# Survey flying wing, product brief

**Who needs it and why**
- A student flying club searches fields and river banks for radio-tagged animals with small radio loggers.
- It wants an electric, radio-controlled flying wing with a pusher propeller: slow, and repairable by its members.

**Goals**
- Payload 0.3 kg. It also flies without payload.
- Surveys at 13 to 17 m/s for at least 20 minutes. Stalls at 12 m/s or less.
- Drive power 900 W at 22.2 V.
- Bears 4 g in a pull-up at full mass.
- Two people rig it in 15 minutes.

**Limits**
- Take-off mass 5.5 kg at most.
- Span 3.3 m at most.
- Travels by car: no part longer than 1.5 m once taken apart.
- Used in dry weather and full sun, 5 to 35 °C.

**Must fit**
- The club's 22.2 V, 5 Ah packs: 150 x 60 x 44 mm, 0.7 kg, XT60 plug.
- The club's bungee launcher, with a bridle of two loops in 4 mm cord. The bridle must drop off by itself.
- Short grass for take-off and landing. There is no runway.
- The field's safety rule: one action from outside cuts all power. The motor stops if the radio signal is lost.

**Making and cost**
- Two aircraft a year.
- Built by hand in the club's model-aircraft workshop.
- No money for moulds or press tools. The workshop stocks no balsa.
- Materials and bought parts: 1,800 euros or less per aircraft.

**Design reasoning**

**What the brief fixes first**

The stall speed sets the wing. At 5.5 kg and 12 m/s, with a usable lift coefficient of 0.85, the area must be 2 x 54 N / (1.225 x 12² x 0.85) = 0.72 m². I draw 0.78 m² on a 3.0 m span: a 390 mm centre section, two panels tapering from 315 to 210 mm chord, and parallel tips.

At 5.5 kg and 4 g the wing lifts 216 N. About 91 N of that acts on each panel and tip, 601 mm outside the root joint.

**Trimming a wing without a tail**

A swept wing with twisted tips trims well, but every rib needs its own angle in a jig. I choose an almost straight wing whose section turns up at the back, with the trailing edge at 4.6% of chord. The underside is flat from 12 to 68% of chord, so a panel is built on a flat board.

Such a wing tolerates little shift in balance. The payload sits 135 mm ahead of the balance point and moves it 0.3 x 135 / 4.7 = 9 mm. Pack and payload therefore ride on a sled with five holes 15 mm apart. Two holes aft bring back about 30 x 1.1 / 4.7 = 7 mm.

For yaw I compare tip fins with one central fin. Tip fins would load the tip joints and get knocked in the car. The central fin wins, but its lever is short, and I return to that in the check.

**Landing on the belly with a 330 mm propeller**

The pod's axis lies 93 mm above the ground and the propeller's radius is 165 mm. An open blade would reach 72 mm into the ground. Wheels would add mass and catch in the grass. So the blades fold aft when the controller brakes the motor, and a nylon skid takes the wear.

Two hooks under the pod open aft, with 4.5 mm of room for the 4 mm cord. The bridle drops off when the aircraft overtakes it.

**Wing frame and its material**

Moulded skins need moulds, which the budget excludes. Foam cores with bagged skins need equipment that the workshop would have to buy. A film-covered wooden frame needs only cut parts and glue, and members can patch it.

Without balsa, the ribs are 1.5 mm aircraft plywood, or 3 mm around the joiner, with large windows. The spar is two 10 x 5 mm spruce caps on a 1.5 mm plywood web. Just outside the joiner the moment is 33 N m and the section is 34.5 mm deep over the caps, which gives 26 MPa in the spruce, against about 35 MPa that it bears in compression. Plywood 0.6 mm thick closes the nose against twist.

**Taking it apart**

Two half wings would each be 1.5 m long before any joint hardware, and would split the pod. Three parts are better. Each panel with its tip and tongue is 1,362 mm long, and the centre part is about 1,200 mm with its blades folded.

A 25 x 22 mm carbon tube joins them. Its worst section is at the pod's inner ribs, 46 mm from the centre: 69 N m / 614 mm³ = 113 MPa, low for a carbon tube, which bears 300 MPa or more. An 8 mm pin 121 mm behind it takes the twist. Two M4 screws a side hold each panel on. The tips are glued on two 6 x 4 mm carbon tubes, which see 2.6 N m / 34 mm³ = 77 MPa.

**Moving the surfaces**

Each elevon has about 0.041 m² behind its hinge. Full dynamic pressure at 17 m/s puts 7.2 N on it, 50 mm behind the hinge: 0.36 N m. The 40 x 20 mm servo gives 0.5 N m rated and 1.0 N m at stall. In a 21 m/s dive the same sum gives about 0.55 N m, which only the peak covers.

A 20 mm arm and a 20 mm horn make a 1:1 parallelogram under the wing. Both eyes are reamed and turn on ground shoulders, because play at the trailing edge disturbs pitch directly. Travel is 25° up and 20° down; the extra is for trim.

The rudder needs only about 0.11 N m. Its servo stands in the pod with its output on the hinge line and turns the rudder through a short nylon shaft, so no rod is needed.

**Drive and power**

900 W at 22.2 V is 41 A. A 4250-size outrunner turns the propeller directly; 0.8 N m at 9,000 rpm is 754 W at the shaft. The controller is rated at 80 A and the fuse at 70 A.

The motor mount is turned aluminium, since it must carry heat away from the motor's base. It stands on a 9 mm plywood firewall. Air enters on top of the nose and leaves around the mount's neck.

An arming plug in the plus lead is pulled through the nose opening and cuts every load. Three stalled servos draw 6 A from an 8 A regulator. The longer supply leads are twisted in pairs to protect the compass.

**Pod: where printing earns its cost**

The wing root swells into the pod and curves both ways, so neither film nor plywood can follow it. Two nylon shells with 1.2 mm walls, made by powder printing, do it without a mould. The pod barrel is also nylon, because it carries the tow hooks.

The nose barrel and cone are round. They print upright without support in ASA, which stands sunlight and costs less, so ahead of the nose joint only the small inlet grille is powder-printed. Inside, plywood formers and four carbon tubes carry the trays.

At two aircraft a year, laser-cut plywood, sawn strip and printing need little tooling. Plywood parts are therefore flat with slots and tabs that locate them. The only bent ones are the four nose sheets, which are steamed.

**Assembly and service**

Each panel starts from the lower cap, then web, ribs, upper cap, edges, joint parts, sheeting and film. The pod starts from inner ribs and formers; tubes, drive, trays and shells follow.

Each elevon servo leaves with its hatch. The rudder servo lifts out through a taped opening behind the fin. With the nose off and its plugs pulled, the electronics tray slides out forward after one thumb screw. Each wing lead has a slack loop and is plugged by hand before the panel is pushed home.

**Check against the brief**

- Payload 0.3 kg: with the sled two holes aft, or in its middle hole without payload, the balance holds by calculation, to be tested in a glide. The pack's straps don't reach the payload, and loose it would slide and upset the balance, so two straps of its own hold it on the sled. They take a payload up to 38 mm wide and 41 mm high, and without it they stay in their slots as empty loops.
- Span: met, 3.0 m. Longest part: met, 1,362 mm.
- Take-off mass: about 4.7 kg estimated, to be weighed. I budgeted 3.7 kg without payload; the pieces add up to about 4.26 kg and the cables to 0.17 kg. Plywood instead of balsa costs that.
- Stall: 10.7 m/s calculated at 4.7 kg, to be tested.
- Survey speed and 20 minutes: to be tested. At 15 m/s and a glide ratio of 10, flight takes 70 W, or about 155 W from the pack at 45% efficiency. Four fifths of 111 Wh lasts over 30 minutes.
- 4 g: tube, caps and tip tubes hold by calculation. The glued ribs that pass load from sleeve to spar are not calculated, so a sandbag test decides.
- 900 W: the motor is rated for just that, but it isn't shown that the propeller draws the 41 A. Current and motor temperature have to be measured on the bench before release, also with a freshly charged pack.
- Rigging in 15 minutes: to be tested.
- Short grass: to be tested. The folded blades clear the ground up to about 8° nose-up, and the tow hooks stand only 2 to 3 mm above the skid's underside.
- Pack size and plug: met. The stops lie 153 mm apart for the 150 mm pack, the formers leave 66 x 65 mm for its 60 x 44 mm, and the sled's socket is an XT60.
- Bungee: the cord fits; pull and release are to be tested.
- Power cut: met by the arming plug. Signal loss: the receiver's failsafe stops the motor, to be tested before each flight.
- Sun and heat: to be tested on the painted nylon.
- Cost: not costed, so the 1,800 euros stay open until all parts, printing, cutting and turning are priced, before release. Laser-cut plywood, no moulds, standard servos and a filament-printed nose serve it.

Weak spots: the fin does not outweigh the pod in a sideslip, so the autopilot must hold the heading with the rudder, and this is a calm-weather aircraft. If either fails it flies out of control. A heading that keeps itself is therefore missed: before release the aircraft needs fins behind the propeller, on two booms outside its circle and large enough to keep the heading by themselves. The fins' area and lever, the booms' stiffness and their seats in the wing have to be worked out, and the balance calculated afresh. The motor mount's first resonance is estimated at 115 to 140 Hz, below full speed at 150 Hz, so the propeller must be balanced. One nicked blade undoes that, so a drive that runs clear of its resonance is missed too: before release the firewall and the mount must be stiffened until the resonance lies well above the 150 x 25.2 / 22.2 = 170 Hz that a freshly charged pack can reach, proved by a tap test. For 200 Hz they need up to (200 / 115)² = 3 times the stiffness. How much of the give lies in the plywood, in its nylon seat and in the mount's neck has to be worked out first. The model does not yet have the booms with their fins or the stiffened firewall and mount. Changing the pack means taking off the nose, with four screws and a tape. The pod has no window, so a camera cannot see out.

design.py (build123d, millimetres) builds the pieces and their assembly, and ends with product, the parts list, where each made piece names the folder of its shop programs. Part 1 of 3:

FILE: design.py
import functools
import math

from build123d import *

# Flying-wing UAV. x runs along the right wing, y toward the nose; the root's trailing edge is at y = 0.

BASE = (Align.CENTER, Align.CENTER, Align.MIN)
HANG = (Align.CENTER, Align.CENTER, Align.MAX)
UP, DOWN, FORE, AFT, RIGHT, LEFT = (0, 0, 1), (0, 0, -1), (0, 1, 0), (0, -1, 0), (1, 0, 0), (-1, 0, 0)


def spaced(first, last, bays):
    return [first + (last - first) * k / bays for k in range(bays + 1)]


def frame(origin, x_dir=RIGHT, z_dir=UP):
    return Location(Plane(origin, x_dir, z_dir))


FILM, SHEETING, EDGE_PLY, THIN_PLY, PLY, THICK_PLY = 0.1, 0.6, 0.8, 1.5, 3, 6
GLUE = 0.1  # play of a glued slot or hole
TAPE_T, TAPE_W = 0.15, 30

# Wing. Its frame lies on the flat underside, under the root's leading edge.
ROOT_X, JOINT_X, TIP_X = 195, 1200, 1500
ROOT_CHORD, TIP_CHORD, SWEEP, DOWEL_D = 315, 210, 8, 8
WING_Y, WING_Z, INCIDENCE = 308, 112, 5
WING = Location((0, WING_Y, WING_Z), (INCIDENCE, 0, 0))
REFLEX = 4.6  # height of the trailing edge in % of chord: its nose-up moment outweighs the nose-down one of pod and root fairing
# Reflexed section: corners (% of chord aft, % of chord up, radius), from the upper trailing edge round the nose
SECTION = [(100, REFLEX, 0), (84, 5.5, 200), (52, 10.9, 300), (36, 12.5, 200), (19, 12.5, 70), (10, 10.7, 55), (3.4, 7.8, 22),
           (-0.9, 3.8, DOWEL_D / 2), (3.4, 0.9, 12), (12, 0, 90), (68, 0, 30), (86, 1.4, 60), (100, REFLEX, 0)]
UPPER_TAIL, BACK, CREST, NOSE, BELLY, LOWER_TAIL = 0, 1, 3, 7, 9, 11  # corners, and the facets that follow them
TAIL_CUT, TAIL_STRIP = 6, 20  # the sharp edge is cut back; width of the upper and the lower trailing-edge strip
FILM_LAP, FILM_FOLD = 8, 0.4  # the upper film is folded round the trailing edge and ironed on the lower
REPAIR_X, REPAIR_L = (495, 535), 52  # tape on the left wing, beside the elevon
ROOT_TAPE_W, PATCH_IN, PATCH_OUT, PATCH_TO = 36, 35, 5, 42  # the patch ends at this % of chord

# Wing frame
SPAR_AT, REAR_SPAR_AT = 25, 60  # % of chord
CAP, TIP_CAP, REAR_SPAR = (10, 5), (6, 3), 6
SHEETING_NOSE = 7.2  # the sheeting butts on the leading edge, so far behind the corner of the nose
RIB_RIM = 4
CUT_IN, CUT_OUT = 540, 945  # the elevon's bay
RIB_X = spaced(ROOT_X, CUT_IN - THIN_PLY, 5)[:-1] + spaced(CUT_IN - THIN_PLY, CUT_OUT, 6)[:-1] + spaced(CUT_OUT, JOINT_X - THIN_PLY, 4)
JOINER_RIBS, SERVO_RIB = 5, 8
RIB_T = [PLY if k < JOINER_RIBS else THIN_PLY for k in range(len(RIB_X))]
TIP_RIB_X = spaced(JOINT_X, TIP_X, 4)[:-1]
END_RIB_X = TIP_X - THIN_PLY
TIP_RODS, TIP_ROD_D, TIP_ROD_L = [(-74, 13), (-150, 9)], 6, 145

# Wing joint
JOINER_AT, JOINER_D, JOINER_BORE, JOINER_L = (-101, 17.7), 25, 22, 944
SLEEVE_D, SLEEVE_BORE, SLEEVE_CAP_D = 26.6, 25.2, 32
SLEEVE_END = RIB_X[JOINER_RIBS - 1] + PLY
PIN_AT, PIN_D, PIN_L, PIN_OUT = (-222, 12), 8, 92, 20
TONGUE_Y, TONGUE_TOP, TONGUE_W, TONGUE_TAIL_W, TONGUE_END = -148, 21, 45, 30, 138
WING_PLUG_AT, WING_PLUG_WINDOW, SERVO_PLUG_AT = (TONGUE_Y, 7.5), (18, 9), (-98, 14)
LOCK_X, LOCK_YS, LOCK_PAD_Z = 150, (TONGUE_Y + 12, TONGUE_Y - 12), 37

# Elevon. Its frame lies on the hinge line, in the middle of the bay.
HINGE_AHEAD, HINGE_Z, HINGE_GAP, THROW, TRIM = 73, 10, 2.4, 20, 5  # the throw is counted from the trim for cruise, which is upward
HINGE_SWEEP = math.degrees(math.atan((ROOT_CHORD - TIP_CHORD - SWEEP) / (JOINT_X - ROOT_X)))
ELEVON_X, ELEVON_SPAN, ELEVON_CHORD, ELEVON_HALF_T = (CUT_IN + CUT_OUT) / 2, 402, 95, 8
ELEVON_BEVEL, ELEVON_SPAR_BACK = 4.5, 12
EDGE_FRONT, EDGE_CHORDS, EDGE_MIDDLE = 74, (106, 90), 150  # bowed trailing edge: chord in the middle and at the ends, length of the middle
ELEVON_RIBS, ELEVON_HINGES = (-140, -75, 65, 135), (-170, -50, 50, 170)
HINGE_SPAR_T, SHANK_D, SHANK_L, KNUCKLE_D = 6, 3, 14, 3.2
HORN_X, HORN_T, ARM, LINK = -8, 2, 20, 77  # parallelogram under the wing
HATCH, HATCH_WINDOW, HATCH_SCREWS, HATCH_T, HATCH_Y, PLATE_L = (60, 88), (52, 64), (40, 77), 1.6, -125, 94
BAY_W = RIB_X[SERVO_RIB] - RIB_X[SERVO_RIB - 1] - THIN_PLY
BAY_X = RIB_X[SERVO_RIB] - BAY_W / 2
CLEVIS_W, CLEVIS_L, ROD_L = 6, 17, 60
EYE_D, SHOULDER_D, SHOULDER_L, CLEVIS_PIN_L = 2, 1.97, 4, 8  # horn and servo arm are reamed 2 H7 and turn on ground shoulders, 2 f9

# Standard servo, 40 x 20 with a 25-tooth spline
SERVO_L, SERVO_W, SERVO_EARS, SERVO_EAR_T, SERVO_HOLES = 40.4, 20, 54.5, 2.5, (49.5, 10)
SERVO_UP, SERVO_DOWN, SERVO_MID, SERVO_COLLAR = 10, 26.7, -10.1, 1.6
SPLINE_D, SPLINE_H, SPLINE_TEETH, ARM_TOP, ARM_T, RUDDER_ARM, RUDDER_ARM_T = 5.9, 3.8, 25, 16.6, 2, 11, 3.5
SERVO_LEAD = (SERVO_MID + SERVO_L / 2, 0, 4 - SERVO_DOWN)
EAR_HOLES = [(SERVO_MID + i * SERVO_HOLES[0] / 2, j * SERVO_HOLES[1] / 2) for i in (-1, 1) for j in (-1, 1)]

# Pod: corners of its outline (y, distance from the axis, radius). Its frame lies on its axis.
AXIS_Z, POD_R, WALL, CONE_WALL = 93, 90, 1.2, 0.9
POD = Location((0, 0, AXIS_Z))
TAIL_Y, BARREL_Y, NOSE_Y, CONE_Y, TIP_Y = -14, 360, 567, 760, 940
TAIL_LINE = [(TAIL_Y, 29, 0), (16, 60, 45), (320, POD_R, 700), (BARREL_Y, POD_R, 0)]
NOSE_LINE = [(NOSE_Y, POD_R, 0), (620, POD_R, 700), (785, 68, 800), (TIP_Y, 19, 24), (TIP_Y, 0, 0)]
OUTLET_D = 52
LAND_R, NOSE_SPIGOT, CONE_LAND_R, CONE_CHAMFER, SHORT_SPIGOT = 87.7, 25, 68.2, 1.4, 10
SPIGOT_PLAY, NOSE_PLAY = 0.2, 0.35  # a side, where glued and where the nose slides off
SEAM = 0.4  # the conical seats run out in a groove under the tape
NOSE_SCREW_Y, NOSE_SCREW_ANGLES = 558, (45, 135, 225, 315)  # under the tape
INLET_W, INLET_Y0, INLET_Y1 = 60, 612, 738
SLOT_Y, SLOT_TAPE_ANGLE, PORT = 479, 55, (70, 18)
SKID_Y0, SKID_Y1, SKID_W = 205, 548, 18
HOOK_ANGLE, HOOK_YS, HOOK_W, HOOK_H, HOOK_GAP = 25, (430, 442, 454, 472), 6, 9, 4.5  # two hooks for the bungee's bridle: tip, throat, crown and foot
LAP_W, LAP_PLAY = 5, 0.15  # the right shell's lip runs under the left
# Blend of wing into pod, at even steps from the centre to the root: growth (upward, downward, forward, aft)
BLEND = [(63, 30, 48, 8), (61, 29, 48, 8), (54, 26, 46, 7), (45, 21, 40, 6), (34, 16, 30, 5), (24, 11, 19, 3),
         (14, 6, 10, 2), (7, 3, 4, 1), (2, 1, 1, 0), (0, 0, 0, 0), (0, 0, 0, 0)]
# Strips of tape shut the service openings and the fin's foot: half of each strip's plan
REAR_TAPE_PLAN, FRONT_TAPE_PLAN = [(0, 12), (95, 12), (95, 50), (0, 50)], [(0, 44), (95, 44), (95, 100), (0, 100)]
FIN_TAPE_PLAN = [(0, 94), (48, 94), (48, 210), (42, 210), (42, 250), (0, 250)]
TAPE_GAP, CLOTH_T = 0.1, 0.3
SERVICE = [(55, 34, 68), (40, 81, 135)]  # half width and ends of the openings over the motor's bolts and the rudder servo

# Pod frame, heights from the pod's axis
FIREWALL_Y, FIREWALL_T, FORMER_YS, FORMER_RIM = 22, 9, (75, 262, 349, 446, 536), 7
LONGERON_D, UPPER_LONGERON, LOWER_LONGERON = 6, (22, 45), (21, -46)
UPPER_FLOOR, LOWER_FLOOR = UPPER_LONGERON[1] + LONGERON_D / 2, LOWER_LONGERON[1] + LONGERON_D / 2
TRAY_W, UPPER_END, LOWER_END, BAY_TOP = 60, 734, 664, 30
UPPER_TOP, LOWER_TOP = UPPER_FLOOR + PLY, LOWER_FLOOR + PLY
# The electronics tray slides out forward on the upper longerons, under the formers' lips. The power tray is glued under the longerons.
TRAY_YS, TRAY_PLAY, TRAY_LIP, TRAY_LOCK_Y, TRAY_PAD = (343, 638), 0.3, (3, 7), 628, (22, 30)
POWER_TRAY_W, POWER_TRAY_Y, POWER_TOP = 84, 590, UPPER_FLOOR - LONGERON_D
INNER_RIB_X, INNER_RIB_Z, TAB_Z, TAB_H = 46, (2, 47), 15, 16
# The rudder servo lifts clear of its plate below the upper longerons; turned lengthwise, it passes between them
PLATE_TOP, PLATE_YS, PLATE_TAB = 3, (107, 141), 18
DECK_Y = 138

# Fin and rudder
FIN_Z0, FIN_Z1, FIN_Y0, FIN_Y1, FIN_T, FIN_WEDGE = 197, 560, 335, 215, 14, 10
FIN_SWEEP = math.degrees(math.atan((FIN_Y0 - FIN_Y1) / (FIN_Z1 - FIN_Z0)))
FIN_RIB_Z = spaced(FIN_Z0, FIN_Z1 - THIN_PLY, 4)
FIN_SEAM_Z = (397, 411)
RUDDER_Y, RUDDER_Z0, RUDDER_HEEL_Z, RUDDER_Z1 = 124, 192, 215, 558
RUDDER_CHORDS, RUDDER_T, RUDDER_LAND, RUDDER_EDGE_T = (76, 44), 6, 22, 2
RUDDER_HINGES = (228, 395, 535)
FIN_BACK, STUB_Y, STUB_Z = RUDDER_Y + HINGE_GAP, 131.5, 150
POST_D, POST_YS, POST_FOOT, POST_LS = 8, (150, 245), 136, (422, 250)
SHAFT_D, FORK_L, FORK_H, FORK_W, FORK_LIFT = 10, RUDDER_LAND, 14, 13, 2
FORK_SCREW = (RUDDER_Z0 + FORK_H / 2, -13)

# Drive. The motor's frame lies on its mounting face, z aft.
MOTOR_Y, MOTOR_D, MOTOR_L, MOTOR_PCD = -52, 42, 50, 30
CAN_WALL, TOOTH_W = 1.8, 2.6  # the iron that carries the magnets' flux
# The mount is of aluminium: it cools the motor's base, and with the firewall it keeps the first resonance above cruising speed. The propeller is balanced before it is fitted.
MOUNT_CUP_D, MOUNT_CUP_L, MOUNT_BEVEL, MOUNT_NECK_D = 44, 14, 3, 22
MOUNT_FOOT_D, MOUNT_FOOT_T, MOUNT_PILOT, MOUNT_BORE, MOUNT_PCD, MOUNT_WAY_D, MOUNT_CHAMFER = 50, 6, 3, 18, 38, 7.5, 0.5
MOUNT_L = FIREWALL_Y - MOTOR_Y
PROP_D, PROP_PITCH, PROP_SEAT, PROP_ANGLE = 330, 203, 55, 25
YOKE, YOKE_PINS, YOKE_PIN_Z, BLADE_ROOT, FOLD = (54, 14, 10), 42, 5.5, 8, 90  # the blades fold aft when the motor is braked, clear of the ground
BLADE = [(29, 7.6, 6), (42, 20, 5), (58, 30, 4.2), (82, 32, 3.4), (110, 27, 2.6), (140, 19, 1.8), (158, 11, 1.2), (PROP_D / 2, 4, 0.8)]  # radius, chord, thickness

# Equipment, places along the pod
BATTERY, BATTERY_Y, PAYLOAD_Y, PAYLOAD_W, PAYLOAD_H = (TRAY_W, 150, 44), 255, 393, 38, 41
STRAP, STRAP_PITCH, STRAP_LAP, STOP = (20, 1.2), 70, 36, (TRAY_W, 12, 6)
# The sled carries battery and payload. Each hole moves the balance by 1% of the chord: as drawn without payload, two holes aft with it.
# With its cables the aircraft then balances at y = 258, about 5% of the mean chord ahead of the neutral point.
SLED_W, SLED_YS, SLED_TONGUE_W, SLED_LOCK_Y, SLED_PITCH, SLED_STEPS = 80, (165, 485), 24, 578, 15, range(-2, 3)
PACK_SOCKET_AT = (27.5, 455)  # on the sled, in reach of the pack's own lead
SLED_FLOOR = LOWER_TOP + THIN_PLY  # the straps pass under it
SLED_TOP = SLED_FLOOR + PLY
ESC, ESC_Y, FLOOR_SLOT, FLOOR_SLOT_Y, PHASE_PLUG_Y = (34, 70, 13), 627, (36, 60), 120, 58
GPS, GPS_Y, RECEIVER, RECEIVER_Y = (28, 28, 9), 428, (20, 32, 9), 376
PILOT, PILOT_HOLES, STANDOFF_L = (38, 38, 1.6), 30.5, 8
BOARD, BOARD_CORNER, BOARD_Y, BOARD_HOLES = (40, 64, 1.6), 2, 580, (PILOT_HOLES, 55)
BOARD_OUTPUTS, BOARD_SIGNALS = [(10, -9), (-10, -9), (10, 3), (-10, 3)], (0, -27)
BEC, BEC_AT, POWER_MODULE, POWER_MODULE_AT = (22, 40, 9), (-24, 612), (25, 18, 9), (-28, 678)
MAIN_SOCKET_AT, ARMING_Y, ARMING_MOUTH, ARMING_LOOP = (24, 606), 718, UPPER_FLOOR - 1, 40
MAIN_FUSE, MAIN_FUSE_Y, TAP_FUSE, TAP_FUSE_AT = (12, 41, 8), 660, (12, 22, 10), (-24, 654)
# Pronged tee nuts: (thread, height, flange, its thickness, barrel). The barrel is pressed into a hole of its own size.
HATCH_NUT, SLED_NUT, TRAY_NUT = (3, 3.7, 10, 0.8, 4), (4, 4, 13, 1.1, 5.5), (4, 8, 15, 1.1, 5.5)
# Connectors: (width, height, socket length, depth of its mouth, length of the plug's grip)
XT60, XT30, XH3, XH6, WING_PLUG = (15.6, 8.2, 16, 7, 9), (10.2, 5.2, 15, 5, 5), (9.9, 5.8, 7, 5, 3), (17.4, 5.8, 7, 5, 3), (11, 5, 16, 8, 8)
MR60, MR60_PITCH = (21, 8.2, 16, 7, 9), 6
CORE_D, POWER_D, TWIST = 1.3, 4, 70  # 22 AWG, 12 AWG and the pitch of its twisted pairs
XT60_PITCH, XT30_PITCH, XT30_REACH = 7.2, 5, 13.1  # reach: from the pins to the mouth


# ---------------------------------------------------------------- outlines and places

def mirrored(place, flip):
    """The place on the left for a piece that is symmetric across its own axis flip."""
    plane = Plane(place)
    other = lambda v: Vector(-v.X, v.Y, v.Z)
    return frame(other(plane.origin), other(plane.x_dir) * (-1 if flip == "x" else 1), other(plane.z_dir) * (-1 if flip == "z" else 1))


def both(places, flip="z"):
    places = places if isinstance(places, list) else [places]
    return places + [mirrored(place, flip) for place in places]


def handed(part, side):
    return part if side > 0 else mirror(part, Plane.YZ)


def station(x):
    """Leading edge and chord at x."""
    share = min(max((x - ROOT_X) / (JOINT_X - ROOT_X), 0), 1)
    return -SWEEP * share, ROOT_CHORD + share * (TIP_CHORD - ROOT_CHORD)


def chord_y(x, percent):
    lead, chord = station(x)
    return lead - percent * chord / 100


def corners(x, cut=TAIL_CUT):
    """The section at x, as corners with their radii."""
    found = [(Vector(chord_y(x, aft), up * station(x)[1] / 100), radius) for aft, up, radius in SECTION]
    for end, near in ((0, 1), (-1, -2)):
        found[end] = (found[end][0] + (found[near][0] - found[end][0]).normalized() * cut, 0)
    return found


def film_corners(x):
    """The film's section: from its lap under the trailing edge, round that edge and the nose, and back to it."""
    upper, lower = corners(x, TAIL_CUT - FILM_FOLD)[0][0], corners(x, TAIL_CUT - FILM_FOLD)[-1][0]
    ahead = corners(x, TAIL_CUT + FILM_LAP)[-1][0]
    outside = (ahead - lower).normalized().rotate(Axis.Z, 90) * 1.5 * FILM
    return [(ahead + outside, 0), (lower + outside, FILM_FOLD), (upper, FILM_FOLD), *corners(x)[1:]]


def on_facet(x, facet, y):
    (a, _), (b, _) = corners(x)[facet:facet + 2]
    return a + (b - a) * ((y - a.X) / (b.X - a.X))


def nose_corners(x, y, facet=CREST):
    """The part of the section that lies ahead of y, which falls on that upper facet."""
    return [(on_facet(x, facet, y), 0), *corners(x)[facet + 1:BELLY + 1], (on_facet(x, BELLY, y), 0)]


def sheeted_corners(x, more=0):
    """From the spar's rear edge round the nose and back to it."""
    return nose_corners(x, chord_y(x, SPAR_AT) - CAP[0] / 2 - more)


def sheeting_corners(x, upper):
    points, k = sheeted_corners(x), NOSE - CREST
    nose, near = points[k][0], points[k - 1 if upper else k + 1][0]
    butt = (nose + (near - nose).normalized() * SHEETING_NOSE, 0)
    return [*points[:k], butt] if upper else [butt, *points[k + 1:]]


def rounded(points, out=0.0):
    """For each corner the three points of its arc, out beyond the section; one point for each end."""
    normal = lambda way: Vector(-way.Y, way.X)
    ways = [(b - a).normalized() for (a, _), (b, _) in zip(points, points[1:])]
    arcs = []
    for (corner, radius), come, go in zip(points[1:], ways, ways[1:]):
        turn = math.atan2(come.cross(go).Z, come.dot(go))
        bulge = -math.copysign(radius, turn)
        centre = corner - come * radius * math.tan(abs(turn) / 2) - normal(come) * bulge
        arcs.append([centre + way * (bulge + out) for way in (normal(come), normal(come + go).normalized(), normal(go))])
    return [[points[0][0] + normal(ways[0]) * out], *arcs, [points[-1][0] + normal(ways[-1]) * out]]


def path(arcs):
    edges = []
    for arc, after in zip(arcs, arcs[1:] + [None]):
        edges += [Edge.make_three_point_arc(*arc)] if len(arc) == 3 else []
        edges += [Edge.make_line(arc[-1], after[0])] if after else []
    return edges


def filled(arcs):
    face = Face(Wire(path(arcs) + [Edge.make_line(arcs[-1][-1], arcs[0][0])]))
    return face if face.normal_at().Z > 0 else -face


def band(points, inner, outer):
    """A skin on the section, between two distances from it."""
    return filled(rounded(points, inner) + [arc[::-1] for arc in rounded(points, outer)[::-1]])


def depth(x, y):
    """Heights of the lower and the upper surface."""
    line = [point for arc in rounded(corners(x)) for point in arc]
    return sorted(a.Y + (b.Y - a.Y) * (y - a.X) / (b.X - a.X) for a, b in zip(line, line[1:]) if min(a.X, b.X) <= y < max(a.X, b.X))


def spatial(x, point):
    return Vector(x, point.X, point.Y)


def facet_normal(x0, x1, facet):
    a, b = (spatial(x0, point) for point, _ in corners(x0)[facet:facet + 2])
    return (spatial(x1, corners(x1)[facet][0]) - a).cross(b - a).normalized()


def stringer(x0, x1, facet, percent, below):
    """Place of a strip whose middle runs so far below a facet."""
    a, b = (spatial(x, on_facet(x, facet, chord_y(x, percent))) for x in (x0, x1))
    normal = facet_normal(x0, x1, facet)
    return frame((a + b) / 2 - normal * below, b - a, normal)


def dowel_centre(x):
    return rounded(corners(x), -DOWEL_D / 2)[NOSE][1]


def dowel_place(x0, x1):
    a, b = (spatial(x, dowel_centre(x)) for x in (x0, x1))
    return frame((a + b) / 2, b - a, (b - a).cross(Vector(FORE)))


def edge_place(x0, x1, facet, out):
    """Place of a flat strip along the trailing edge, its middle so far outside the upper or lower facet."""
    a, b = (spatial(x, corners(x)[0 if facet == UPPER_TAIL else -1][0]) for x in (x0, x1))
    normal = facet_normal(x0, x1, facet)
    return frame(a + normal * out, b - a, normal)


def edge_places(x0, x1):
    """The lower and the upper trailing-edge strip of both wings."""
    return both([WING * edge_place(x0, x1, LOWER_TAIL, -EDGE_PLY / 2), WING * edge_place(x0, x1, UPPER_TAIL, -EDGE_PLY / 2) * Rot(180, 0, 0)])


def across(x):
    """Place of a piece whose sketch is a section of the wing."""
    return Location(Plane.YZ.offset(x))


def athwart(y):
    """Place of a piece whose sketch is a section of the pod."""
    return frame((0, y, AXIS_Z), RIGHT, AFT)


def spot(place, point=(0, 0, 0)):
    return (place * Location(point)).position


def way(place, direction):
    return spot(place, direction) - place.position


ELEVON = Location((ELEVON_X, chord_y(ELEVON_X, 100) + HINGE_AHEAD, HINGE_Z), (0, 0, HINGE_SWEEP))
SERVO = ELEVON * frame((HORN_X - ARM_TOP + ARM_T / 2, LINK, 0), FORE, RIGHT)
BAY = Location((BAY_X, HATCH_Y, 0))
RUDDER = frame((0, RUDDER_Y, 0), UP, LEFT)
RUDDER_SERVO = Location((0, RUDDER_Y, AXIS_Z + PLATE_TOP))  # across the pod, so that no screw lies under the fin
MOTOR = athwart(MOTOR_Y)
FIN_EDGE = Location((0, FIN_Y0, FIN_Z0), (FIN_SWEEP, 0, 0)) * frame((0, 0, 0), FORE, UP)


def hinge_y(x, ahead):
    """Where a line parallel to the hinge and so far ahead of it crosses x."""
    return chord_y(x, 100) + HINGE_AHEAD + ahead / math.cos(math.radians(HINGE_SWEEP))


def sheet(sketch, thickness):
    with BuildPart() as piece:
        extrude(sketch.sketch, amount=thickness / 2, both=True)
    return piece.part


def block(x0, x1, y0, y1, z0, z1):
    return Solid.make_box(x1 - x0, y1 - y0, z1 - z0, Plane((x0, y0, z0)))


def oblong(x0, x1, y0, y1):
    return Face.make_rect(x1 - x0, y1 - y0, Plane(((x0 + x1) / 2, (y0 + y1) / 2, 0)))


# ---------------------------------------------------------------- wing panels and tips

def rib_window(x, y0, y1):
    with BuildSketch(mode=Mode.PRIVATE) as window:
        (low0, high0), (low1, high1) = depth(x, y0), depth(x, y1)
        Polygon((y0, low0 + RIB_RIM), (y0, high0 - RIB_RIM), (y1, high1 - RIB_RIM), (y1, low1 + RIB_RIM), align=None)
        fillet(window.vertices(), min(5, (min(high0 - low0, high1 - low1) - 2 * RIB_RIM) / 2.6))
    return window.sketch


def rib_blank(x, cap, sheeting):
    """A rib with its seats for leading edge, spar, rear spar and trailing edge; x is its outer, smaller face."""
    spar_y, crest = chord_y(x, SPAR_AT), on_facet(x, CREST, chord_y(x, SPAR_AT)).Y
    dowel, seat = dowel_centre(x), on_facet(x, BACK, chord_y(x, REAR_SPAR_AT))
    slope = lambda facet: math.degrees(math.atan2(*tuple(corners(x)[facet + 1][0] - corners(x)[facet][0])[1::-1]))
    with BuildSketch(mode=Mode.PRIVATE) as rib:
        add(filled(rounded(corners(x, TAIL_CUT + 8))))
        if sheeting:
            add(band(sheeted_corners(x, GLUE), -sheeting, 1), mode=Mode.SUBTRACT)
        with Locations(dowel):
            Circle(DOWEL_D / 2 + GLUE / 2, mode=Mode.SUBTRACT)
        add(oblong(dowel.X - 0.7, 10, -5, 40), mode=Mode.SUBTRACT)
        with Locations((spar_y, 0), (spar_y, crest)):
            Rectangle(cap[0] + 2 * GLUE, 2 * (cap[1] + sheeting), mode=Mode.SUBTRACT)
        with Locations((spar_y, 0)):  # halved over the web
            Rectangle(THIN_PLY + 2 * GLUE, crest, mode=Mode.SUBTRACT)
        with Locations(Location(seat, slope(BACK))):
            Rectangle(REAR_SPAR + 4 * GLUE, 2 * REAR_SPAR + GLUE, mode=Mode.SUBTRACT)
        with Locations(Location(corners(x)[0][0], slope(UPPER_TAIL)), Location(corners(x)[-1][0], slope(LOWER_TAIL))):
            Rectangle(2 * (TAIL_STRIP + GLUE), 2 * EDGE_PLY + GLUE / 2, mode=Mode.SUBTRACT)
        add(rib_window(x, chord_y(x, 8), spar_y + cap[0] / 2 + RIB_RIM), mode=Mode.SUBTRACT)
    return rib.sketch


def make_rib(number):
    k = number - 1
    x = RIB_X[k] + RIB_T[k]
    front, back = chord_y(x, SPAR_AT) - CAP[0] / 2 - RIB_RIM, chord_y(x, REAR_SPAR_AT) + REAR_SPAR / 2 + RIB_RIM
    with BuildSketch() as rib:
        add(rib_blank(x, CAP, SHEETING))
        if k < JOINER_RIBS:
            with Locations(JOINER_AT):
                Circle((SLEEVE_D + GLUE) / 2, mode=Mode.SUBTRACT)
            front = JOINER_AT[0] - SLEEVE_D / 2 - 2 * RIB_RIM
        if number == SERVO_RIB:  # socket of the servo's lead, in reach from the hatch
            with Locations(SERVO_PLUG_AT):
                Rectangle(WING_PLUG[1] + GLUE, WING_PLUG[0] + GLUE, mode=Mode.SUBTRACT)
            front = SERVO_PLUG_AT[0] - WING_PLUG[1] / 2 - RIB_RIM
        if k < 2:  # tongue, locating pin and the servo's lead
            with Locations((TONGUE_Y, TONGUE_TOP - PLY / 2)):
                Rectangle(TONGUE_TAIL_W + GLUE, PLY + GLUE, mode=Mode.SUBTRACT)
            with Locations(PIN_AT):
                Circle((PIN_D + GLUE) / 2, mode=Mode.SUBTRACT)
            with Locations(WING_PLUG_AT):  # the plug passes freely: it is mated by hand before the panel is pushed home
                RectangleRounded(*WING_PLUG_WINDOW, 2, mode=Mode.SUBTRACT)
        elif k >= len(RIB_X) - 2:  # rods of the tip
            with Locations(*TIP_RODS):
                Circle((TIP_ROD_D + GLUE) / 2, mode=Mode.SUBTRACT)
            add(rib_window(x, TIP_RODS[0][0] - TIP_ROD_D / 2 - RIB_RIM, back), mode=Mode.SUBTRACT)
        else:  # the window is the cable's way
            add(rib_window(x, front, back), mode=Mode.SUBTRACT)
            if CUT_IN < x < CUT_OUT:
                add(oblong(-ROOT_CHORD, hinge_y(x, HINGE_GAP + HINGE_SPAR_T), -5, 40), mode=Mode.SUBTRACT)
            else:
                add(rib_window(x, chord_y(x, REAR_SPAR_AT) - REAR_SPAR / 2 - RIB_RIM, chord_y(x, 76)), mode=Mode.SUBTRACT)
    return sheet(rib, RIB_T[k])


def make_tip_rib():
    with BuildSketch() as rib:
        add(rib_blank(TIP_X, TIP_CAP, 0))
        with Locations(*TIP_RODS):
            Circle((TIP_ROD_D + GLUE) / 2, mode=Mode.SUBTRACT)
        add(rib_window(TIP_X, TIP_RODS[0][0] - TIP_ROD_D / 2 - RIB_RIM, chord_y(TIP_X, REAR_SPAR_AT) + REAR_SPAR / 2 + RIB_RIM), mode=Mode.SUBTRACT)
    return sheet(rib, THIN_PLY)


def make_end_rib():
    with BuildSketch() as rib:
        add(filled(rounded(corners(TIP_X))))
    return sheet(rib, THIN_PLY)


def web_place(x0, x1):
    a, b = (Vector(x, chord_y(x, SPAR_AT), 0) for x in (x0, x1))
    return frame(a, b - a, (b - a).cross(Vector(UP)))


def web(x0, x1, ribs, inset):
    """Shear web between the caps, slotted from above for each rib (x, thickness)."""
    crest = lambda x: on_facet(x, CREST, chord_y(x, SPAR_AT)).Y
    along = lambda x: (x - x0) / way(web_place(x0, x1), RIGHT).X
    with BuildSketch() as plate:
        Polygon((GLUE, inset), (along(x1) - GLUE, inset), (along(x1) - GLUE, crest(x1) - inset), (GLUE, crest(x0) - inset), align=None)
        for x, t in ribs:
            add(oblong(along(x) - GLUE, along(x + t) + GLUE, crest(x + t) / 2, 50), mode=Mode.SUBTRACT)
    return sheet(plate, THIN_PLY)


def make_shear_web():
    return web(ROOT_X, JOINT_X, zip(RIB_X, RIB_T), SHEETING + CAP[1])


def make_tip_web():
    return web(JOINT_X, END_RIB_X, [(x, THIN_PLY) for x in TIP_RIB_X], TIP_CAP[1])


def strip(length, width, thickness):
    with BuildPart() as wood:
        Box(length, width, thickness)
    return wood.part


def make_spar_cap():
    return strip(JOINT_X - ROOT_X - 0.4, *CAP)


def make_tip_cap():
    return strip(END_RIB_X - JOINT_X, *TIP_CAP)


def make_rear_spar():
    return strip(JOINT_X - ROOT_X + 0.8, REAR_SPAR, REAR_SPAR)


def make_tip_rear_spar():
    return strip(END_RIB_X - JOINT_X, REAR_SPAR, REAR_SPAR)


def dowel(length):
    with BuildPart() as wood:
        Cylinder(DOWEL_D / 2, length, rotation=(0, 90, 0))
    return wood.part


def make_leading_edge():
    return dowel(JOINT_X - ROOT_X - 0.2)


def make_tip_leading_edge():
    return dowel(END_RIB_X - JOINT_X)


def edge_strip(x0, x1, facet, thickness):
    plane, end = Plane(edge_place(x0, x1, facet, 0)), 0 if facet == UPPER_TAIL else -1
    ends = [(x0 + GLUE, 0), (x1 - GLUE, 0), (x1 - GLUE, TAIL_STRIP), (x0 + GLUE, TAIL_STRIP)]
    with BuildSketch() as outline:
        Polygon(*[tuple(plane.to_local_coords(spatial(x, corners(x, TAIL_CUT + ahead)[end][0])))[:2] for x, ahead in ends], align=None)
    return sheet(outline, thickness)


def make_inner_trailing_edge():
    return edge_strip(ROOT_X, CUT_IN, LOWER_TAIL, EDGE_PLY)


def make_outer_trailing_edge():
    return edge_strip(CUT_OUT, JOINT_X, LOWER_TAIL, EDGE_PLY)


def make_tip_trailing_edge():
    return edge_strip(JOINT_X, END_RIB_X, LOWER_TAIL, EDGE_PLY)


def skin(stations, points, inner, outer):
    """A thin skin through the sections points(x) at those stations."""
    with BuildPart() as piece:
        for x in stations:
            with BuildSketch(Plane.YZ.offset(x)):
                add(band(points(x), inner, outer))
        loft(ruled=True)
    return piece.part


def make_upper_sheeting(side):
    return handed(skin((ROOT_X, JOINT_X), lambda x: sheeting_corners(x, True), -SHEETING, 0), side)


def make_lower_sheeting(side):
    return handed(skin((ROOT_X, JOINT_X), lambda x: sheeting_corners(x, False), -SHEETING, 0), side)


def make_panel_covering(side):
    with BuildPart() as film:
        add(skin((ROOT_X, JOINT_X), film_corners, 0, FILM))
        with BuildSketch():
            Polygon((CUT_IN, -ROOT_CHORD), (CUT_OUT, -ROOT_CHORD), (CUT_OUT, hinge_y(CUT_OUT, HINGE_GAP)), (CUT_IN, hinge_y(CUT_IN, HINGE_GAP)), align=None)
        extrude(amount=50, both=True, mode=Mode.SUBTRACT)
        with Locations(BAY):
            Box(HATCH[0] + 1, HATCH[1] + 1, 2, mode=Mode.SUBTRACT)
    return handed(film.part, side)


def make_tip_covering():
    with BuildPart() as film:
        with BuildSketch(Plane.YZ):
            add(band(film_corners(TIP_X), 0, FILM))
        extrude(amount=(TIP_X - JOINT_X) / 2, both=True)
    return film.part


def make_hinge_spar():
    cos, sin = math.cos(math.radians(HINGE_SWEEP)), math.sin(math.radians(HINGE_SWEEP))
    x0, x1 = (CUT_IN - ELEVON_X + (HINGE_GAP + HINGE_SPAR_T) * sin) / cos, (CUT_OUT - ELEVON_X + HINGE_GAP * sin) / cos
    (low0, high0), (low1, high1) = ([z - HINGE_Z for z in depth(x, hinge_y(x, HINGE_GAP))] for x in (CUT_IN, CUT_OUT))
    with BuildSketch() as spar:
        Polygon((x0, low0 + GLUE / 2), (x1, low1 + GLUE / 2), (x1, high1), (x0, high0), align=None)
        with Locations(*[(x, 0) for x in ELEVON_HINGES]):
            Circle((SHANK_D + GLUE) / 2, mode=Mode.SUBTRACT)
    return sheet(spar, HINGE_SPAR_T)


def make_servo_plate():
    with BuildSketch() as plate:
        Rectangle(BAY_W, PLATE_L)
        RectangleRounded(*HATCH_WINDOW, 2, mode=Mode.SUBTRACT)
        with GridLocations(*HATCH_SCREWS, 2, 2):
            Circle(HATCH_NUT[-1] / 2, mode=Mode.SUBTRACT)
    return sheet(plate, PLY)


def make_servo_hatch(side):
    servo = Plane(BAY.inverse() * SERVO)
    post_w, post_t = 9.5, 9
    with BuildPart() as hatch:
        with BuildSketch():
            RectangleRounded(*HATCH, 4)
            with GridLocations(*HATCH_SCREWS, 2, 2):
                Circle(1.7, mode=Mode.SUBTRACT)
        extrude(amount=-HATCH_T)
        with BuildSketch(servo):  # posts for the servo's ears
            with Locations(*[(SERVO_MID + k * (SERVO_L + post_w + 0.6) / 2, 0) for k in (-1, 1)]):
                Rectangle(post_w, SERVO_W)
            with Locations(*EAR_HOLES):
                Circle(1.4, mode=Mode.SUBTRACT)
        extrude(amount=-post_t)
        with BuildSketch():  # slot for the arm
            with Locations(BAY.inverse() * ELEVON * Location((HORN_X, LINK, -HINGE_Z))):
                SlotOverall(28, ARM_T + 2, rotation=90)
        extrude(amount=-HATCH_T, mode=Mode.SUBTRACT)
    return handed(hatch.part, side)


def make_tongue():
    with BuildSketch() as tongue:
        add(oblong(TONGUE_END, ROOT_X, TONGUE_Y - TONGUE_W / 2, TONGUE_Y + TONGUE_W / 2))
        chamfer(tongue.vertices().group_by(Axis.X)[0], 4)
        add(oblong(ROOT_X, RIB_X[1] + PLY, TONGUE_Y - TONGUE_TAIL_W / 2, TONGUE_Y + TONGUE_TAIL_W / 2))
        with Locations(*[(LOCK_X, y) for y in LOCK_YS]):
            Circle(2.25, mode=Mode.SUBTRACT)
    return sheet(tongue, PLY)


def make_nut_keeper():
    with BuildSketch() as keeper:
        Rectangle(2 * (LOCK_X - TONGUE_END), TONGUE_W)
        chamfer(keeper.vertices(), 4)
        with Locations(*[(0, y - TONGUE_Y) for y in LOCK_YS]):  # pockets for ISO 10511 M4
            RegularPolygon(3.5 + GLUE / 2, 6, major_radius=False, mode=Mode.SUBTRACT)
    return sheet(keeper, PLY)


def make_sleeve_cap():
    with BuildSketch() as cap:
        Circle(SLEEVE_CAP_D / 2)
    return sheet(cap, THIN_PLY)


# ---------------------------------------------------------------- elevons

def elevon_half(aft):
    """Half the thickness of the elevon's frame, so far behind the hinge."""
    return ELEVON_HALF_T * (ELEVON_CHORD - aft) / (ELEVON_CHORD - ELEVON_BEVEL)


ELEVON_TAPER = math.degrees(math.atan(ELEVON_HALF_T / (ELEVON_CHORD - ELEVON_BEVEL)))
ELEVON_SKEW = math.tan(math.radians(HINGE_SWEEP))
ELEVON_SPAR = [(-HINGE_GAP, 3), (-ELEVON_BEVEL, ELEVON_HALF_T), (-ELEVON_SPAR_BACK, elevon_half(ELEVON_SPAR_BACK))]
ELEVON_SPAR += [(y, -z) for y, z in ELEVON_SPAR[::-1]]


def make_elevon_spar():
    with BuildPart() as spar:
        with BuildSketch(Plane.YZ):
            Polygon(*ELEVON_SPAR, align=None)
        extrude(amount=ELEVON_SPAN, both=True)
        with Locations(Location((0, 0, 0), (0, 0, -HINGE_SWEEP))):  # ends along the line of flight
            Box(ELEVON_SPAN * math.cos(math.radians(HINGE_SWEEP)), ELEVON_SPAN, 40, mode=Mode.INTERSECT)
        with Locations(*[frame((x, -HINGE_GAP, 0), RIGHT, FORE) for x in ELEVON_HINGES]):
            Hole((SHANK_D + GLUE) / 2)
    return spar.part


def make_elevon_rib():
    front, back = ELEVON_SPAR_BACK + GLUE, EDGE_FRONT - GLUE
    with BuildSketch() as rib:
        Polygon((-front, -elevon_half(front)), (-front, elevon_half(front)), (-back, elevon_half(back)), (-back, -elevon_half(back)), align=None)
    return sheet(rib, THIN_PLY)


def make_elevon_edge():
    skewed = lambda x, aft: (x - aft * ELEVON_SKEW, -aft)
    half = [(ELEVON_SPAN / 2, EDGE_FRONT), (ELEVON_SPAN / 2, EDGE_CHORDS[1]), (EDGE_MIDDLE / 2, EDGE_CHORDS[0])]
    with BuildSketch() as edge:
        Polygon(*[skewed(x, aft) for x, aft in half + [(-x, aft) for x, aft in half[::-1]]], align=None)
        fillet(edge.vertices().group_by(Axis.Y)[0], 300)
        fillet(edge.vertices().filter_by(lambda v: abs(v.Y + EDGE_CHORDS[1]) < GLUE), 3)
    return sheet(edge, THIN_PLY)


HORN_BACK = 36


def make_elevon_horn():
    front, back, eye = ELEVON_SPAR_BACK, ELEVON_CHORD - 30, 4
    with BuildSketch() as horn:
        Polygon((-front, elevon_half(front)), (-back, elevon_half(back)), (-back, -elevon_half(back)), (-HORN_BACK, -elevon_half(HORN_BACK)),
                (-front, -ARM - eye), (0, -ARM - eye), (0, -ARM + eye), (-front / 2, -ARM + eye), (-front, -ELEVON_HALF_T - 2), align=None)
        with Locations((0, -ARM)):
            Circle(eye)
            Circle(EYE_D / 2, mode=Mode.SUBTRACT)
    return sheet(horn, HORN_T)


def elevon_skin_place(side):
    return ELEVON * Location((0, -ELEVON_CHORD, 0), (side * ELEVON_TAPER, 0, 0)) * Location((0, 0, side * SHEETING / 2))


def elevon_skin(slot):
    width = (ELEVON_CHORD - ELEVON_BEVEL) / math.cos(math.radians(ELEVON_TAPER))
    land = THIN_PLY / 2 / math.sin(math.radians(ELEVON_TAPER))  # where it comes down on the trailing edge
    back, front = (land - ELEVON_CHORD) * ELEVON_SKEW, -ELEVON_BEVEL * ELEVON_SKEW
    with BuildSketch() as outline:
        Polygon((back - ELEVON_SPAN / 2, land), (back + ELEVON_SPAN / 2, land), (front + ELEVON_SPAN / 2, width), (front - ELEVON_SPAN / 2, width), align=None)
        if slot:
            add(oblong(HORN_X - HORN_T / 2 - GLUE, HORN_X + HORN_T / 2 + GLUE, ELEVON_CHORD - HORN_BACK, width + 1), mode=Mode.SUBTRACT)
    return sheet(outline, SHEETING)


def make_elevon_upper_skin():
    return elevon_skin(False)


def make_elevon_lower_skin():
    return elevon_skin(True)


# ---------------------------------------------------------------- centre section and pod

def meridian(line, wall):
    """The pod's outline, moved in by wall; it lies on the -x side."""
    return rounded([(Vector(-r, y), radius) for y, r, radius in line], -wall)


def turned(line, wall=0):
    """The solid that this outline sweeps round the pod's axis."""
    arcs = meridian(line, wall)
    first, last = arcs[0][0], arcs[-1][0]
    with BuildPart() as body:
        with BuildSketch():
            add(filled(arcs + ([[Vector(0, last.Y)]] if last.X < -0.01 else []) + [[Vector(0, first.Y)]]))
        revolve(axis=Axis.Y)
    return body.part


def radius_at(line, y, wall=0):
    edge = next(edge for edge in path(meridian(line, wall)) if edge.position_at(1).Y >= y)
    return -edge.intersect(Plane.XZ.offset(-y))[0].X


def former_radius(y):
    """The room inside the centre shells at y."""
    return round(radius_at(TAIL_LINE, y, WALL) - 2 * GLUE, 1)


@functools.cache
def blend(wall):
    """The right wing root, which swells into the pod; with wall, the room inside it."""
    arcs = rounded(corners(ROOT_X))
    nose = arcs[NOSE]
    sides = [Wire([Edge.make_three_point_arc(*nose).trim(0.5, end), *path([[nose[2 * end]], *rest])])
             for end, rest in ((0, [arc[::-1] for arc in arcs[NOSE - 1::-1]]), (1, arcs[NOSE + 1:]))]
    sides = [(side, (side.position_at(0) - nose[1]).length > 1) for side in sides]
    front, back, step = nose[1].X, arcs[0][0].X, ROOT_X / (len(BLEND) - 1)

    def point(growth, t):
        side, backward = sides[t > 0]
        base = side.position_at(1 - abs(t) if backward else abs(t))
        aft = min(max((front - base.X) / (front - back), 0), 1)
        swell = math.sqrt(aft) * (1 - aft ** 14) * (-growth[1] if t > 0 else growth[0])
        return base + Vector(growth[2] * (1 - aft) - growth[3] * aft, swell)

    reach = 1 - max(wall, 0) * 0.016
    turns = [math.copysign((1 - math.cos(k / 9)) / (1 - math.cos(24 / 9)), k) for k in range(-24, 25)]  # close at the nose and at the tail
    rows, sections = [BLEND[2], BLEND[1], *BLEND, *[BLEND[-1]] * 3], []  # it runs on past both ends, to lie fair there
    for k in range(1, len(rows) - 1):
        points = []
        for t in (reach * turn for turn in turns):
            along = (point(rows[k], min(t + 0.002, 1)) - point(rows[k], max(t - 0.002, -1))).normalized()
            inward = along.cross(Vector(UP))
            slope = (point(rows[k + 1], t) - point(rows[k - 1], t)).dot(inward) / (2 * step)
            points.append(point(rows[k], t) + inward * wall * math.hypot(1, slope))
        curve = Edge.make_spline(points, parameters=turns)
        sections.append(WING * across((k - 2) * step) * Wire([curve, Edge.make_line(points[-1], points[0])]))
    return Solid.make_loft(sections)


@functools.cache
def centre_body(wall):
    """The right half of the centre section as one solid; with wall, its room, which runs a little past the centre."""
    with BuildPart() as body:
        add(blend(wall))
        add(POD * turned(TAIL_LINE, wall))
        add(block(-2 if wall > 0 else 0, ROOT_X, TAIL_Y - 5, BARREL_Y + 1, -5, FIN_Z0), mode=Mode.INTERSECT)
    return body.part


def fin_corners(back):
    """The fin's section square to its leading edge, which lies at 0."""
    radius, wedge = DOWEL_D / 2, math.radians(FIN_WEDGE)
    apex = radius / math.sin(wedge) - radius
    shoulder = apex - FIN_T / 2 / math.tan(wedge)
    return [(Vector(-back, FIN_T / 2), 0), (Vector(shoulder, FIN_T / 2), 60), (Vector(apex, 0), radius), (Vector(shoulder, -FIN_T / 2), 60), (Vector(-back, -FIN_T / 2), 0)]


def fin_lead(z):
    return FIN_Y0 - (z - FIN_Z0) * math.tan(math.radians(FIN_SWEEP))


def fin_section(z, back_y, out=0.0):
    """The fin's level section at z, from back_y forward; x of the sketch runs toward the nose."""
    cos = math.cos(math.radians(FIN_SWEEP))
    return filled([[Vector(fin_lead(z) + p.X / cos, p.Y) for p in arc] for arc in rounded(fin_corners((fin_lead(z) - back_y) * cos), out)])


def level(z):
    return frame((0, 0, z), FORE, UP)


def fin_stub(out, z0, z1):
    return Solid.extrude(level(z0) * fin_section(FIN_Z0, STUB_Y - out, out), (0, 0, z1 - z0))


def centre_rib_outline(out=0.0):
    return filled(rounded(corners(ROOT_X, 20), out - 1.4))


@functools.cache
def centre_shell():
    web_t, end_wall = 1.2, 7
    locks = [WING * Location((LOCK_X, y, TONGUE_TOP)) for y in LOCK_YS]
    shoulders = [(FIREWALL_Y - web_t, FIREWALL_Y), (FORMER_YS[0] - web_t, FORMER_YS[0]), (FORMER_YS[1] + PLY, FORMER_YS[1]), (FORMER_YS[2] - web_t, FORMER_YS[2])]
    with BuildPart() as room:
        add(centre_body(WALL))
        add(block(ROOT_X - end_wall, ROOT_X + 5, -20, BARREL_Y, 0, FIN_Z0), mode=Mode.SUBTRACT)
        for y, former in shoulders:  # webs that the formers are glued against
            with BuildSketch(Plane(athwart(y))):
                Rectangle(2 * POD_R + 20, 2 * POD_R + 20)
                Circle(former_radius(former) - 5, mode=Mode.SUBTRACT)
            extrude(amount=-web_t, mode=Mode.SUBTRACT)
        with Locations(*locks):  # posts of the wing screws, with a lead-in for the tongue
            Cone(4.5, 6, 1.5, align=BASE, mode=Mode.SUBTRACT)
            with Locations((0, 0, 1.5)):
                Cylinder(6, 30, align=BASE, mode=Mode.SUBTRACT)
        add(fin_stub(-web_t, STUB_Z + 5, FIN_Z0 - PLY))
    with BuildPart() as shell:
        add(centre_body(0))
        add(fin_stub(0, STUB_Z, FIN_Z0) & block(0, FIN_T, 0, BARREL_Y, 0, FIN_Z1))
        add(room.part, mode=Mode.SUBTRACT)
        with Locations(athwart(TAIL_Y)):  # cooling outlet
            Cylinder(OUTLET_D / 2, 12, mode=Mode.SUBTRACT)
        with BuildSketch(Plane(WING * across(ROOT_X - PLY))):  # seat of the centre rib, and the way through it
            add(centre_rib_outline(GLUE))
        extrude(amount=2 * PLY, mode=Mode.SUBTRACT)
        with BuildSketch(Plane(WING * across(ROOT_X))):
            ends = [(on_facet(ROOT_X, facet, chord_y(ROOT_X, 78)), 0) for facet in (BACK, LOWER_TAIL - 1)]
            add(filled(rounded([ends[0], *corners(ROOT_X)[BACK + 1:LOWER_TAIL], ends[1]], -3)))
        extrude(amount=-end_wall - 1, mode=Mode.SUBTRACT)
        with Locations(*locks):
            Cylinder(2.25, 30, align=BASE, mode=Mode.SUBTRACT)
            with Locations((0, 0, LOCK_PAD_Z - TONGUE_TOP)):
                Cylinder(4.2, 12, align=BASE, mode=Mode.SUBTRACT)
        with BuildSketch(Plane.XY.offset(AXIS_Z + 35)):
            for half, y0, y1 in SERVICE:
                with Locations((0, (y0 + y1) / 2)):
                    RectangleRounded(2 * half, y1 - y0, 5)
            add(oblong(-FIN_T, FIN_T / 2 + 2, STUB_Y - 1.5, BARREL_Y), mode=Mode.SUBTRACT)
        extrude(amount=60, mode=Mode.SUBTRACT)
        with Locations(*[(0, y, FIN_Z0) for y in POST_YS]):
            Cylinder(POST_D / 2 + GLUE, 2 * PLY + 1, mode=Mode.SUBTRACT)
    return shell.part


def seam_lip(y0, y1, z0, z1):
    """A length of the lip that registers the two shells and backs their seam: its root on the right, its tongue under the left."""
    layer = lambda outside: (block(0, LAP_W, y0, y1, z0, z1) & centre_body(outside)) - centre_body(2 * WALL + LAP_PLAY)
    with BuildPart() as lip:
        add(layer(WALL / 2))
        add(handed(layer(WALL + LAP_PLAY), -1))
    return lip.part


def make_centre_shell(side):
    if side < 0:
        return handed(centre_shell(), side)
    ends = [(FIREWALL_Y + FIREWALL_T, FORMER_YS[0]), *[(a + PLY, b) for a, b in zip(FORMER_YS, FORMER_YS[1:3])]]
    with BuildPart() as shell:
        add(centre_shell())
        for y0, y1 in ends:  # along the belly, between the formers
            add(seam_lip(y0 + 3, y1 - 3, 0, AXIS_Z))
        add(seam_lip(TAIL_Y + 8, FIREWALL_Y - 3, 0, FIN_Z0))  # over and under the tail
    return shell.part


def make_centre_rib():
    with BuildSketch() as rib:
        add(centre_rib_outline())
        with Locations(JOINER_AT):
            Circle((SLEEVE_D + GLUE) / 2, mode=Mode.SUBTRACT)
        with Locations(PIN_AT):  # the pin takes only the twist, so it is free along the chord
            SlotOverall(PIN_D + 2, PIN_D + 2 * GLUE, mode=Mode.SUBTRACT)
        with Locations((TONGUE_Y, TONGUE_TOP + 0.3)):  # tongue and lock nuts
            Rectangle(TONGUE_W + 0.6, PLY + 5.6, align=(Align.CENTER, Align.MAX), mode=Mode.SUBTRACT)
        with Locations(WING_PLUG_AT):
            Rectangle(WING_PLUG[0] + GLUE, WING_PLUG[1] + GLUE, mode=Mode.SUBTRACT)
        with Locations((chord_y(ROOT_X, 16), JOINER_AT[1] + 1)):
            SlotOverall(56, 18, mode=Mode.SUBTRACT)
    return sheet(rib, PLY)


def longeron_seats():
    return [(k * x, z) for x, z in (UPPER_LONGERON, LOWER_LONGERON) for k in (1, -1)]

def make_firewall():
    with BuildSketch() as wall:
        Circle(former_radius(FIREWALL_Y))
        with Locations(*longeron_seats()):
            Circle((LONGERON_D + GLUE) / 2, mode=Mode.SUBTRACT)
        with PolarLocations(MOUNT_PCD / 2, 4):
            Circle(2.25, mode=Mode.SUBTRACT)
        Circle(MOUNT_NECK_D / 2 + GLUE, mode=Mode.SUBTRACT)
        with Locations((0, LOWER_TOP + 5.5)):  # passes the motor's plug
            RectangleRounded(MR60[0] + 3, MR60[1] + 1.8, 2, mode=Mode.SUBTRACT)
        with GridLocations(80, 0, 2, 1):  # cooling air
            SlotOverall(52, 20, rotation=90, mode=Mode.SUBTRACT)
        with Locations((0, 39)):
            SlotOverall(26, 16, mode=Mode.SUBTRACT)
    return sheet(wall, FIREWALL_T)


def former(radius, ribs, windows, rails=False):
    side = (INNER_RIB_X if ribs else SLED_W / 2) + FORMER_RIM
    with BuildSketch() as plate:
        Circle(radius)
        add(oblong(-TRAY_W / 2 - 3, TRAY_W / 2 + 3, LOWER_FLOOR, BAY_TOP), mode=Mode.SUBTRACT)
        with Locations(*longeron_seats()):
            Circle((LONGERON_D + GLUE) / 2, mode=Mode.SUBTRACT)
        with Locations(*longeron_seats()[0 if windows else 2:]):  # open to the trays, which lie on the longerons
            Rectangle(LONGERON_D + GLUE, LONGERON_D, align=(Align.CENTER, Align.MIN), mode=Mode.SUBTRACT)
        if ribs:
            with Locations((INNER_RIB_X, TAB_Z), (-INNER_RIB_X, TAB_Z)):
                Rectangle(PLY + GLUE, TAB_H + GLUE, mode=Mode.SUBTRACT)
        if windows:
            add(oblong(-SLED_W / 2 - 0.5, SLED_W / 2 + 0.5, SLED_FLOOR - 0.3, SLED_TOP + 0.5), mode=Mode.SUBTRACT)  # guides of the sled
            top, bottom = UPPER_FLOOR - FORMER_RIM - 2, LOWER_FLOOR - FORMER_RIM - 3
            if rails:  # the electronics tray's slot, with a way for the screw heads under it
                add(oblong(-TRAY_W / 2 - TRAY_PLAY, TRAY_W / 2 + TRAY_PLAY, UPPER_FLOOR, UPPER_TOP + TRAY_PLAY), mode=Mode.SUBTRACT)
                add(oblong(TRAY_LIP[0] - TRAY_W / 2, TRAY_W / 2 - TRAY_LIP[0], UPPER_FLOOR, UPPER_FLOOR + 2 * TRAY_LIP[1]), mode=Mode.SUBTRACT)
                add(oblong(-UPPER_LONGERON[0], UPPER_LONGERON[0], UPPER_LONGERON[1], UPPER_TOP), mode=Mode.SUBTRACT)
            for bounds in ((-POD_R, POD_R, UPPER_FLOOR + rails * TRAY_LIP[1], POD_R), (-POD_R, POD_R, -POD_R, bottom), (side, POD_R, LOWER_FLOOR, top), (-POD_R, -side, LOWER_FLOOR, top)):
                with BuildSketch(mode=Mode.SUBTRACT) as window:
                    Circle(radius - FORMER_RIM)
                    add(oblong(*bounds), mode=Mode.INTERSECT)
                    fillet(window.vertices().filter_by(lambda v: abs(v.Y) > 1), 3)
    return sheet(plate, PLY)


def make_tail_former():
    return former(former_radius(FORMER_YS[0]), True, False)


def make_wing_former():
    return former(former_radius(FORMER_YS[1]), True, True)


def make_pod_former():
    return former(LAND_R - GLUE, False, True, rails=True)


def make_inner_rib():
    y0, y1 = FORMER_YS[0] + PLY, FORMER_YS[1]
    sleeve = spot(WING, (0, *JOINER_AT))
    with BuildSketch() as rib:
        add(oblong(y0, y1, *INNER_RIB_Z))
        add(oblong(y0 - PLY, y1 + PLY, TAB_Z - TAB_H / 2, TAB_Z + TAB_H / 2))
        add(oblong(*PLATE_YS, PLATE_TOP - THICK_PLY - 6, TAB_Z))
        with Locations((sleeve.Y, sleeve.Z - AXIS_Z)):
            Circle((SLEEVE_D + GLUE) / 2, mode=Mode.SUBTRACT)
        with Locations((sum(PLATE_YS) / 2, PLATE_TOP - THICK_PLY / 2)):
            Rectangle(PLATE_TAB + GLUE, THICK_PLY + GLUE, mode=Mode.SUBTRACT)
        with Locations((134, 29)):
            SlotOverall(96, 24, mode=Mode.SUBTRACT)
        with Locations((242, 24)):
            Circle(11, mode=Mode.SUBTRACT)
    return sheet(rib, PLY)


def make_rudder_plate():
    half, middle = INNER_RIB_X - PLY / 2, sum(PLATE_YS) / 2
    with BuildSketch() as plate:
        add(oblong(-half, half, *PLATE_YS))
        add(oblong(-half - PLY, half + PLY, middle - PLATE_TAB / 2, middle + PLATE_TAB / 2))
        with Locations((SERVO_MID, RUDDER_Y)):
            Rectangle(SERVO_L + 0.5, SERVO_W + 0.5, mode=Mode.SUBTRACT)
        with Locations(*[(x, RUDDER_Y + y) for x, y in EAR_HOLES]):
            Circle(1, mode=Mode.SUBTRACT)  # pilots of the servo's tapping screws
    return sheet(plate, THICK_PLY)


def make_fin_deck():
    with BuildSketch() as deck:
        add(oblong(-UPPER_LONGERON[0] - LONGERON_D / 2, UPPER_LONGERON[0] + LONGERON_D / 2, DECK_Y, FORMER_YS[1]))
        with Locations(*[(0, y) for y in POST_YS]):
            Circle((POST_D + GLUE) / 2, mode=Mode.SUBTRACT)
        with Locations((0, sum(POST_YS) / 2)):
            RectangleRounded(30, 70, 5, mode=Mode.SUBTRACT)
    return sheet(deck, PLY)


def make_battery_tray():
    with BuildSketch() as tray:
        add(oblong(-TRAY_W / 2, TRAY_W / 2, FIREWALL_Y + FIREWALL_T, LOWER_END))
        with Locations(*[(0, y) for y in spaced(FLOOR_SLOT_Y, FORMER_YS[-1] - 6, 6)]):  # the phase leads come up through the rearmost
            RectangleRounded(*FLOOR_SLOT, 4, mode=Mode.SUBTRACT)
        with Locations((0, SLED_LOCK_Y)):
            Circle(SLED_NUT[-1] / 2, mode=Mode.SUBTRACT)
    return sheet(tray, PLY)


SLED_HOLES = [(0, SLED_LOCK_Y + k * SLED_PITCH) for k in SLED_STEPS]
SLED_TIP = SLED_HOLES[-1][1] + 12


def strap_ys(centre):
    return [centre - STRAP_PITCH / 2, centre + STRAP_PITCH / 2]


def make_battery_sled():
    with BuildSketch() as sled:
        add(oblong(-SLED_W / 2, SLED_W / 2, *SLED_YS))
        chamfer(sled.vertices(), 8)
        add(oblong(-SLED_TONGUE_W / 2, SLED_TONGUE_W / 2, SLED_YS[1], SLED_TIP))
        fillet(sled.vertices().filter_by(lambda v: abs(v.X) < SLED_TONGUE_W), 6)
        with Locations(*SLED_HOLES):
            Circle(2.25, mode=Mode.SUBTRACT)
        for centre, width, window in ((BATTERY_Y, BATTERY[0], (44, 130)), (PAYLOAD_Y, PAYLOAD_W, (24, 84))):
            with Locations(*[(k * (width + PLY) / 2, y) for k in (-1, 1) for y in strap_ys(centre)]):
                Rectangle(PLY, STRAP[0] + 2, mode=Mode.SUBTRACT)
            with Locations((0, centre)):
                RectangleRounded(*window, 5, mode=Mode.SUBTRACT)
    return sheet(sled, PLY)


def make_sled_shoe():
    """Fills the gap under the sled's tongue, where the thumb screw clamps."""
    with BuildSketch() as shoe:
        add(oblong(-SLED_TONGUE_W / 2, SLED_TONGUE_W / 2, SLED_HOLES[0][1] - 12, SLED_TIP))
        fillet(shoe.vertices(), 6)
        with Locations(*SLED_HOLES):
            Circle(2.25, mode=Mode.SUBTRACT)
    return sheet(shoe, THIN_PLY)


def make_battery_stop():
    with BuildSketch() as stop:
        RectangleRounded(*STOP[:2], 2)
    return sheet(stop, STOP[2])


def standoff_spots():
    return [(i * dx / 2, y + j * dy / 2) for y, (dx, dy) in ((SLOT_Y, (PILOT_HOLES, PILOT_HOLES)), (BOARD_Y, BOARD_HOLES)) for i in (-1, 1) for j in (-1, 1)]


def make_electronics_tray():
    with BuildSketch() as tray:
        add(oblong(-TRAY_W / 2, TRAY_W / 2, *TRAY_YS))
        chamfer(tray.vertices(), 4)
        with Locations(*standoff_spots()):
            Circle(1.7, mode=Mode.SUBTRACT)
        with Locations((0, TRAY_LOCK_Y)):
            Circle(2.25, mode=Mode.SUBTRACT)
        with Locations((0, SLOT_Y), (0, (SLOT_Y + BOARD_Y) / 2), (0, BOARD_Y)):
            RectangleRounded(20, 44, 4, mode=Mode.SUBTRACT)
    return sheet(tray, PLY)


def make_power_tray():
    with BuildSketch() as tray:
        add(oblong(-POWER_TRAY_W / 2, POWER_TRAY_W / 2, POWER_TRAY_Y, UPPER_END))
        chamfer(tray.vertices().group_by(Axis.Y)[-1], 16)
        with Locations((0, TRAY_LOCK_Y)):
            Circle(TRAY_NUT[-1] / 2, mode=Mode.SUBTRACT)
        with Locations((0, ARMING_Y)):
            Rectangle(XT60[0] + GLUE, XT60[1] + GLUE, mode=Mode.SUBTRACT)
        with Locations((2, POWER_MODULE_AT[1])):  # cooling air
            SlotOverall(48, 24, rotation=90, mode=Mode.SUBTRACT)
    return sheet(tray, PLY)


def make_tray_pad():
    """Fills the gap between the two trays, where the thumb screw clamps."""
    with BuildSketch() as pad:
        RectangleRounded(*TRAY_PAD, 3)
        Circle(TRAY_NUT[-1] / 2, mode=Mode.SUBTRACT)
    return sheet(pad, LONGERON_D)


def nose_screw_places(radius):
    return [Location((0, NOSE_SCREW_Y, 0), (0, angle, 0)) * Location((0, 0, radius)) for angle in NOSE_SCREW_ANGLES]


def ring(points):
    """A solid round the pod's axis, through (radius, y)."""
    with BuildPart() as body:
        with BuildSketch():
            Polygon(*[(-r, y) for r, y in points], align=None)
        revolve(axis=Axis.Y)
    return body.part
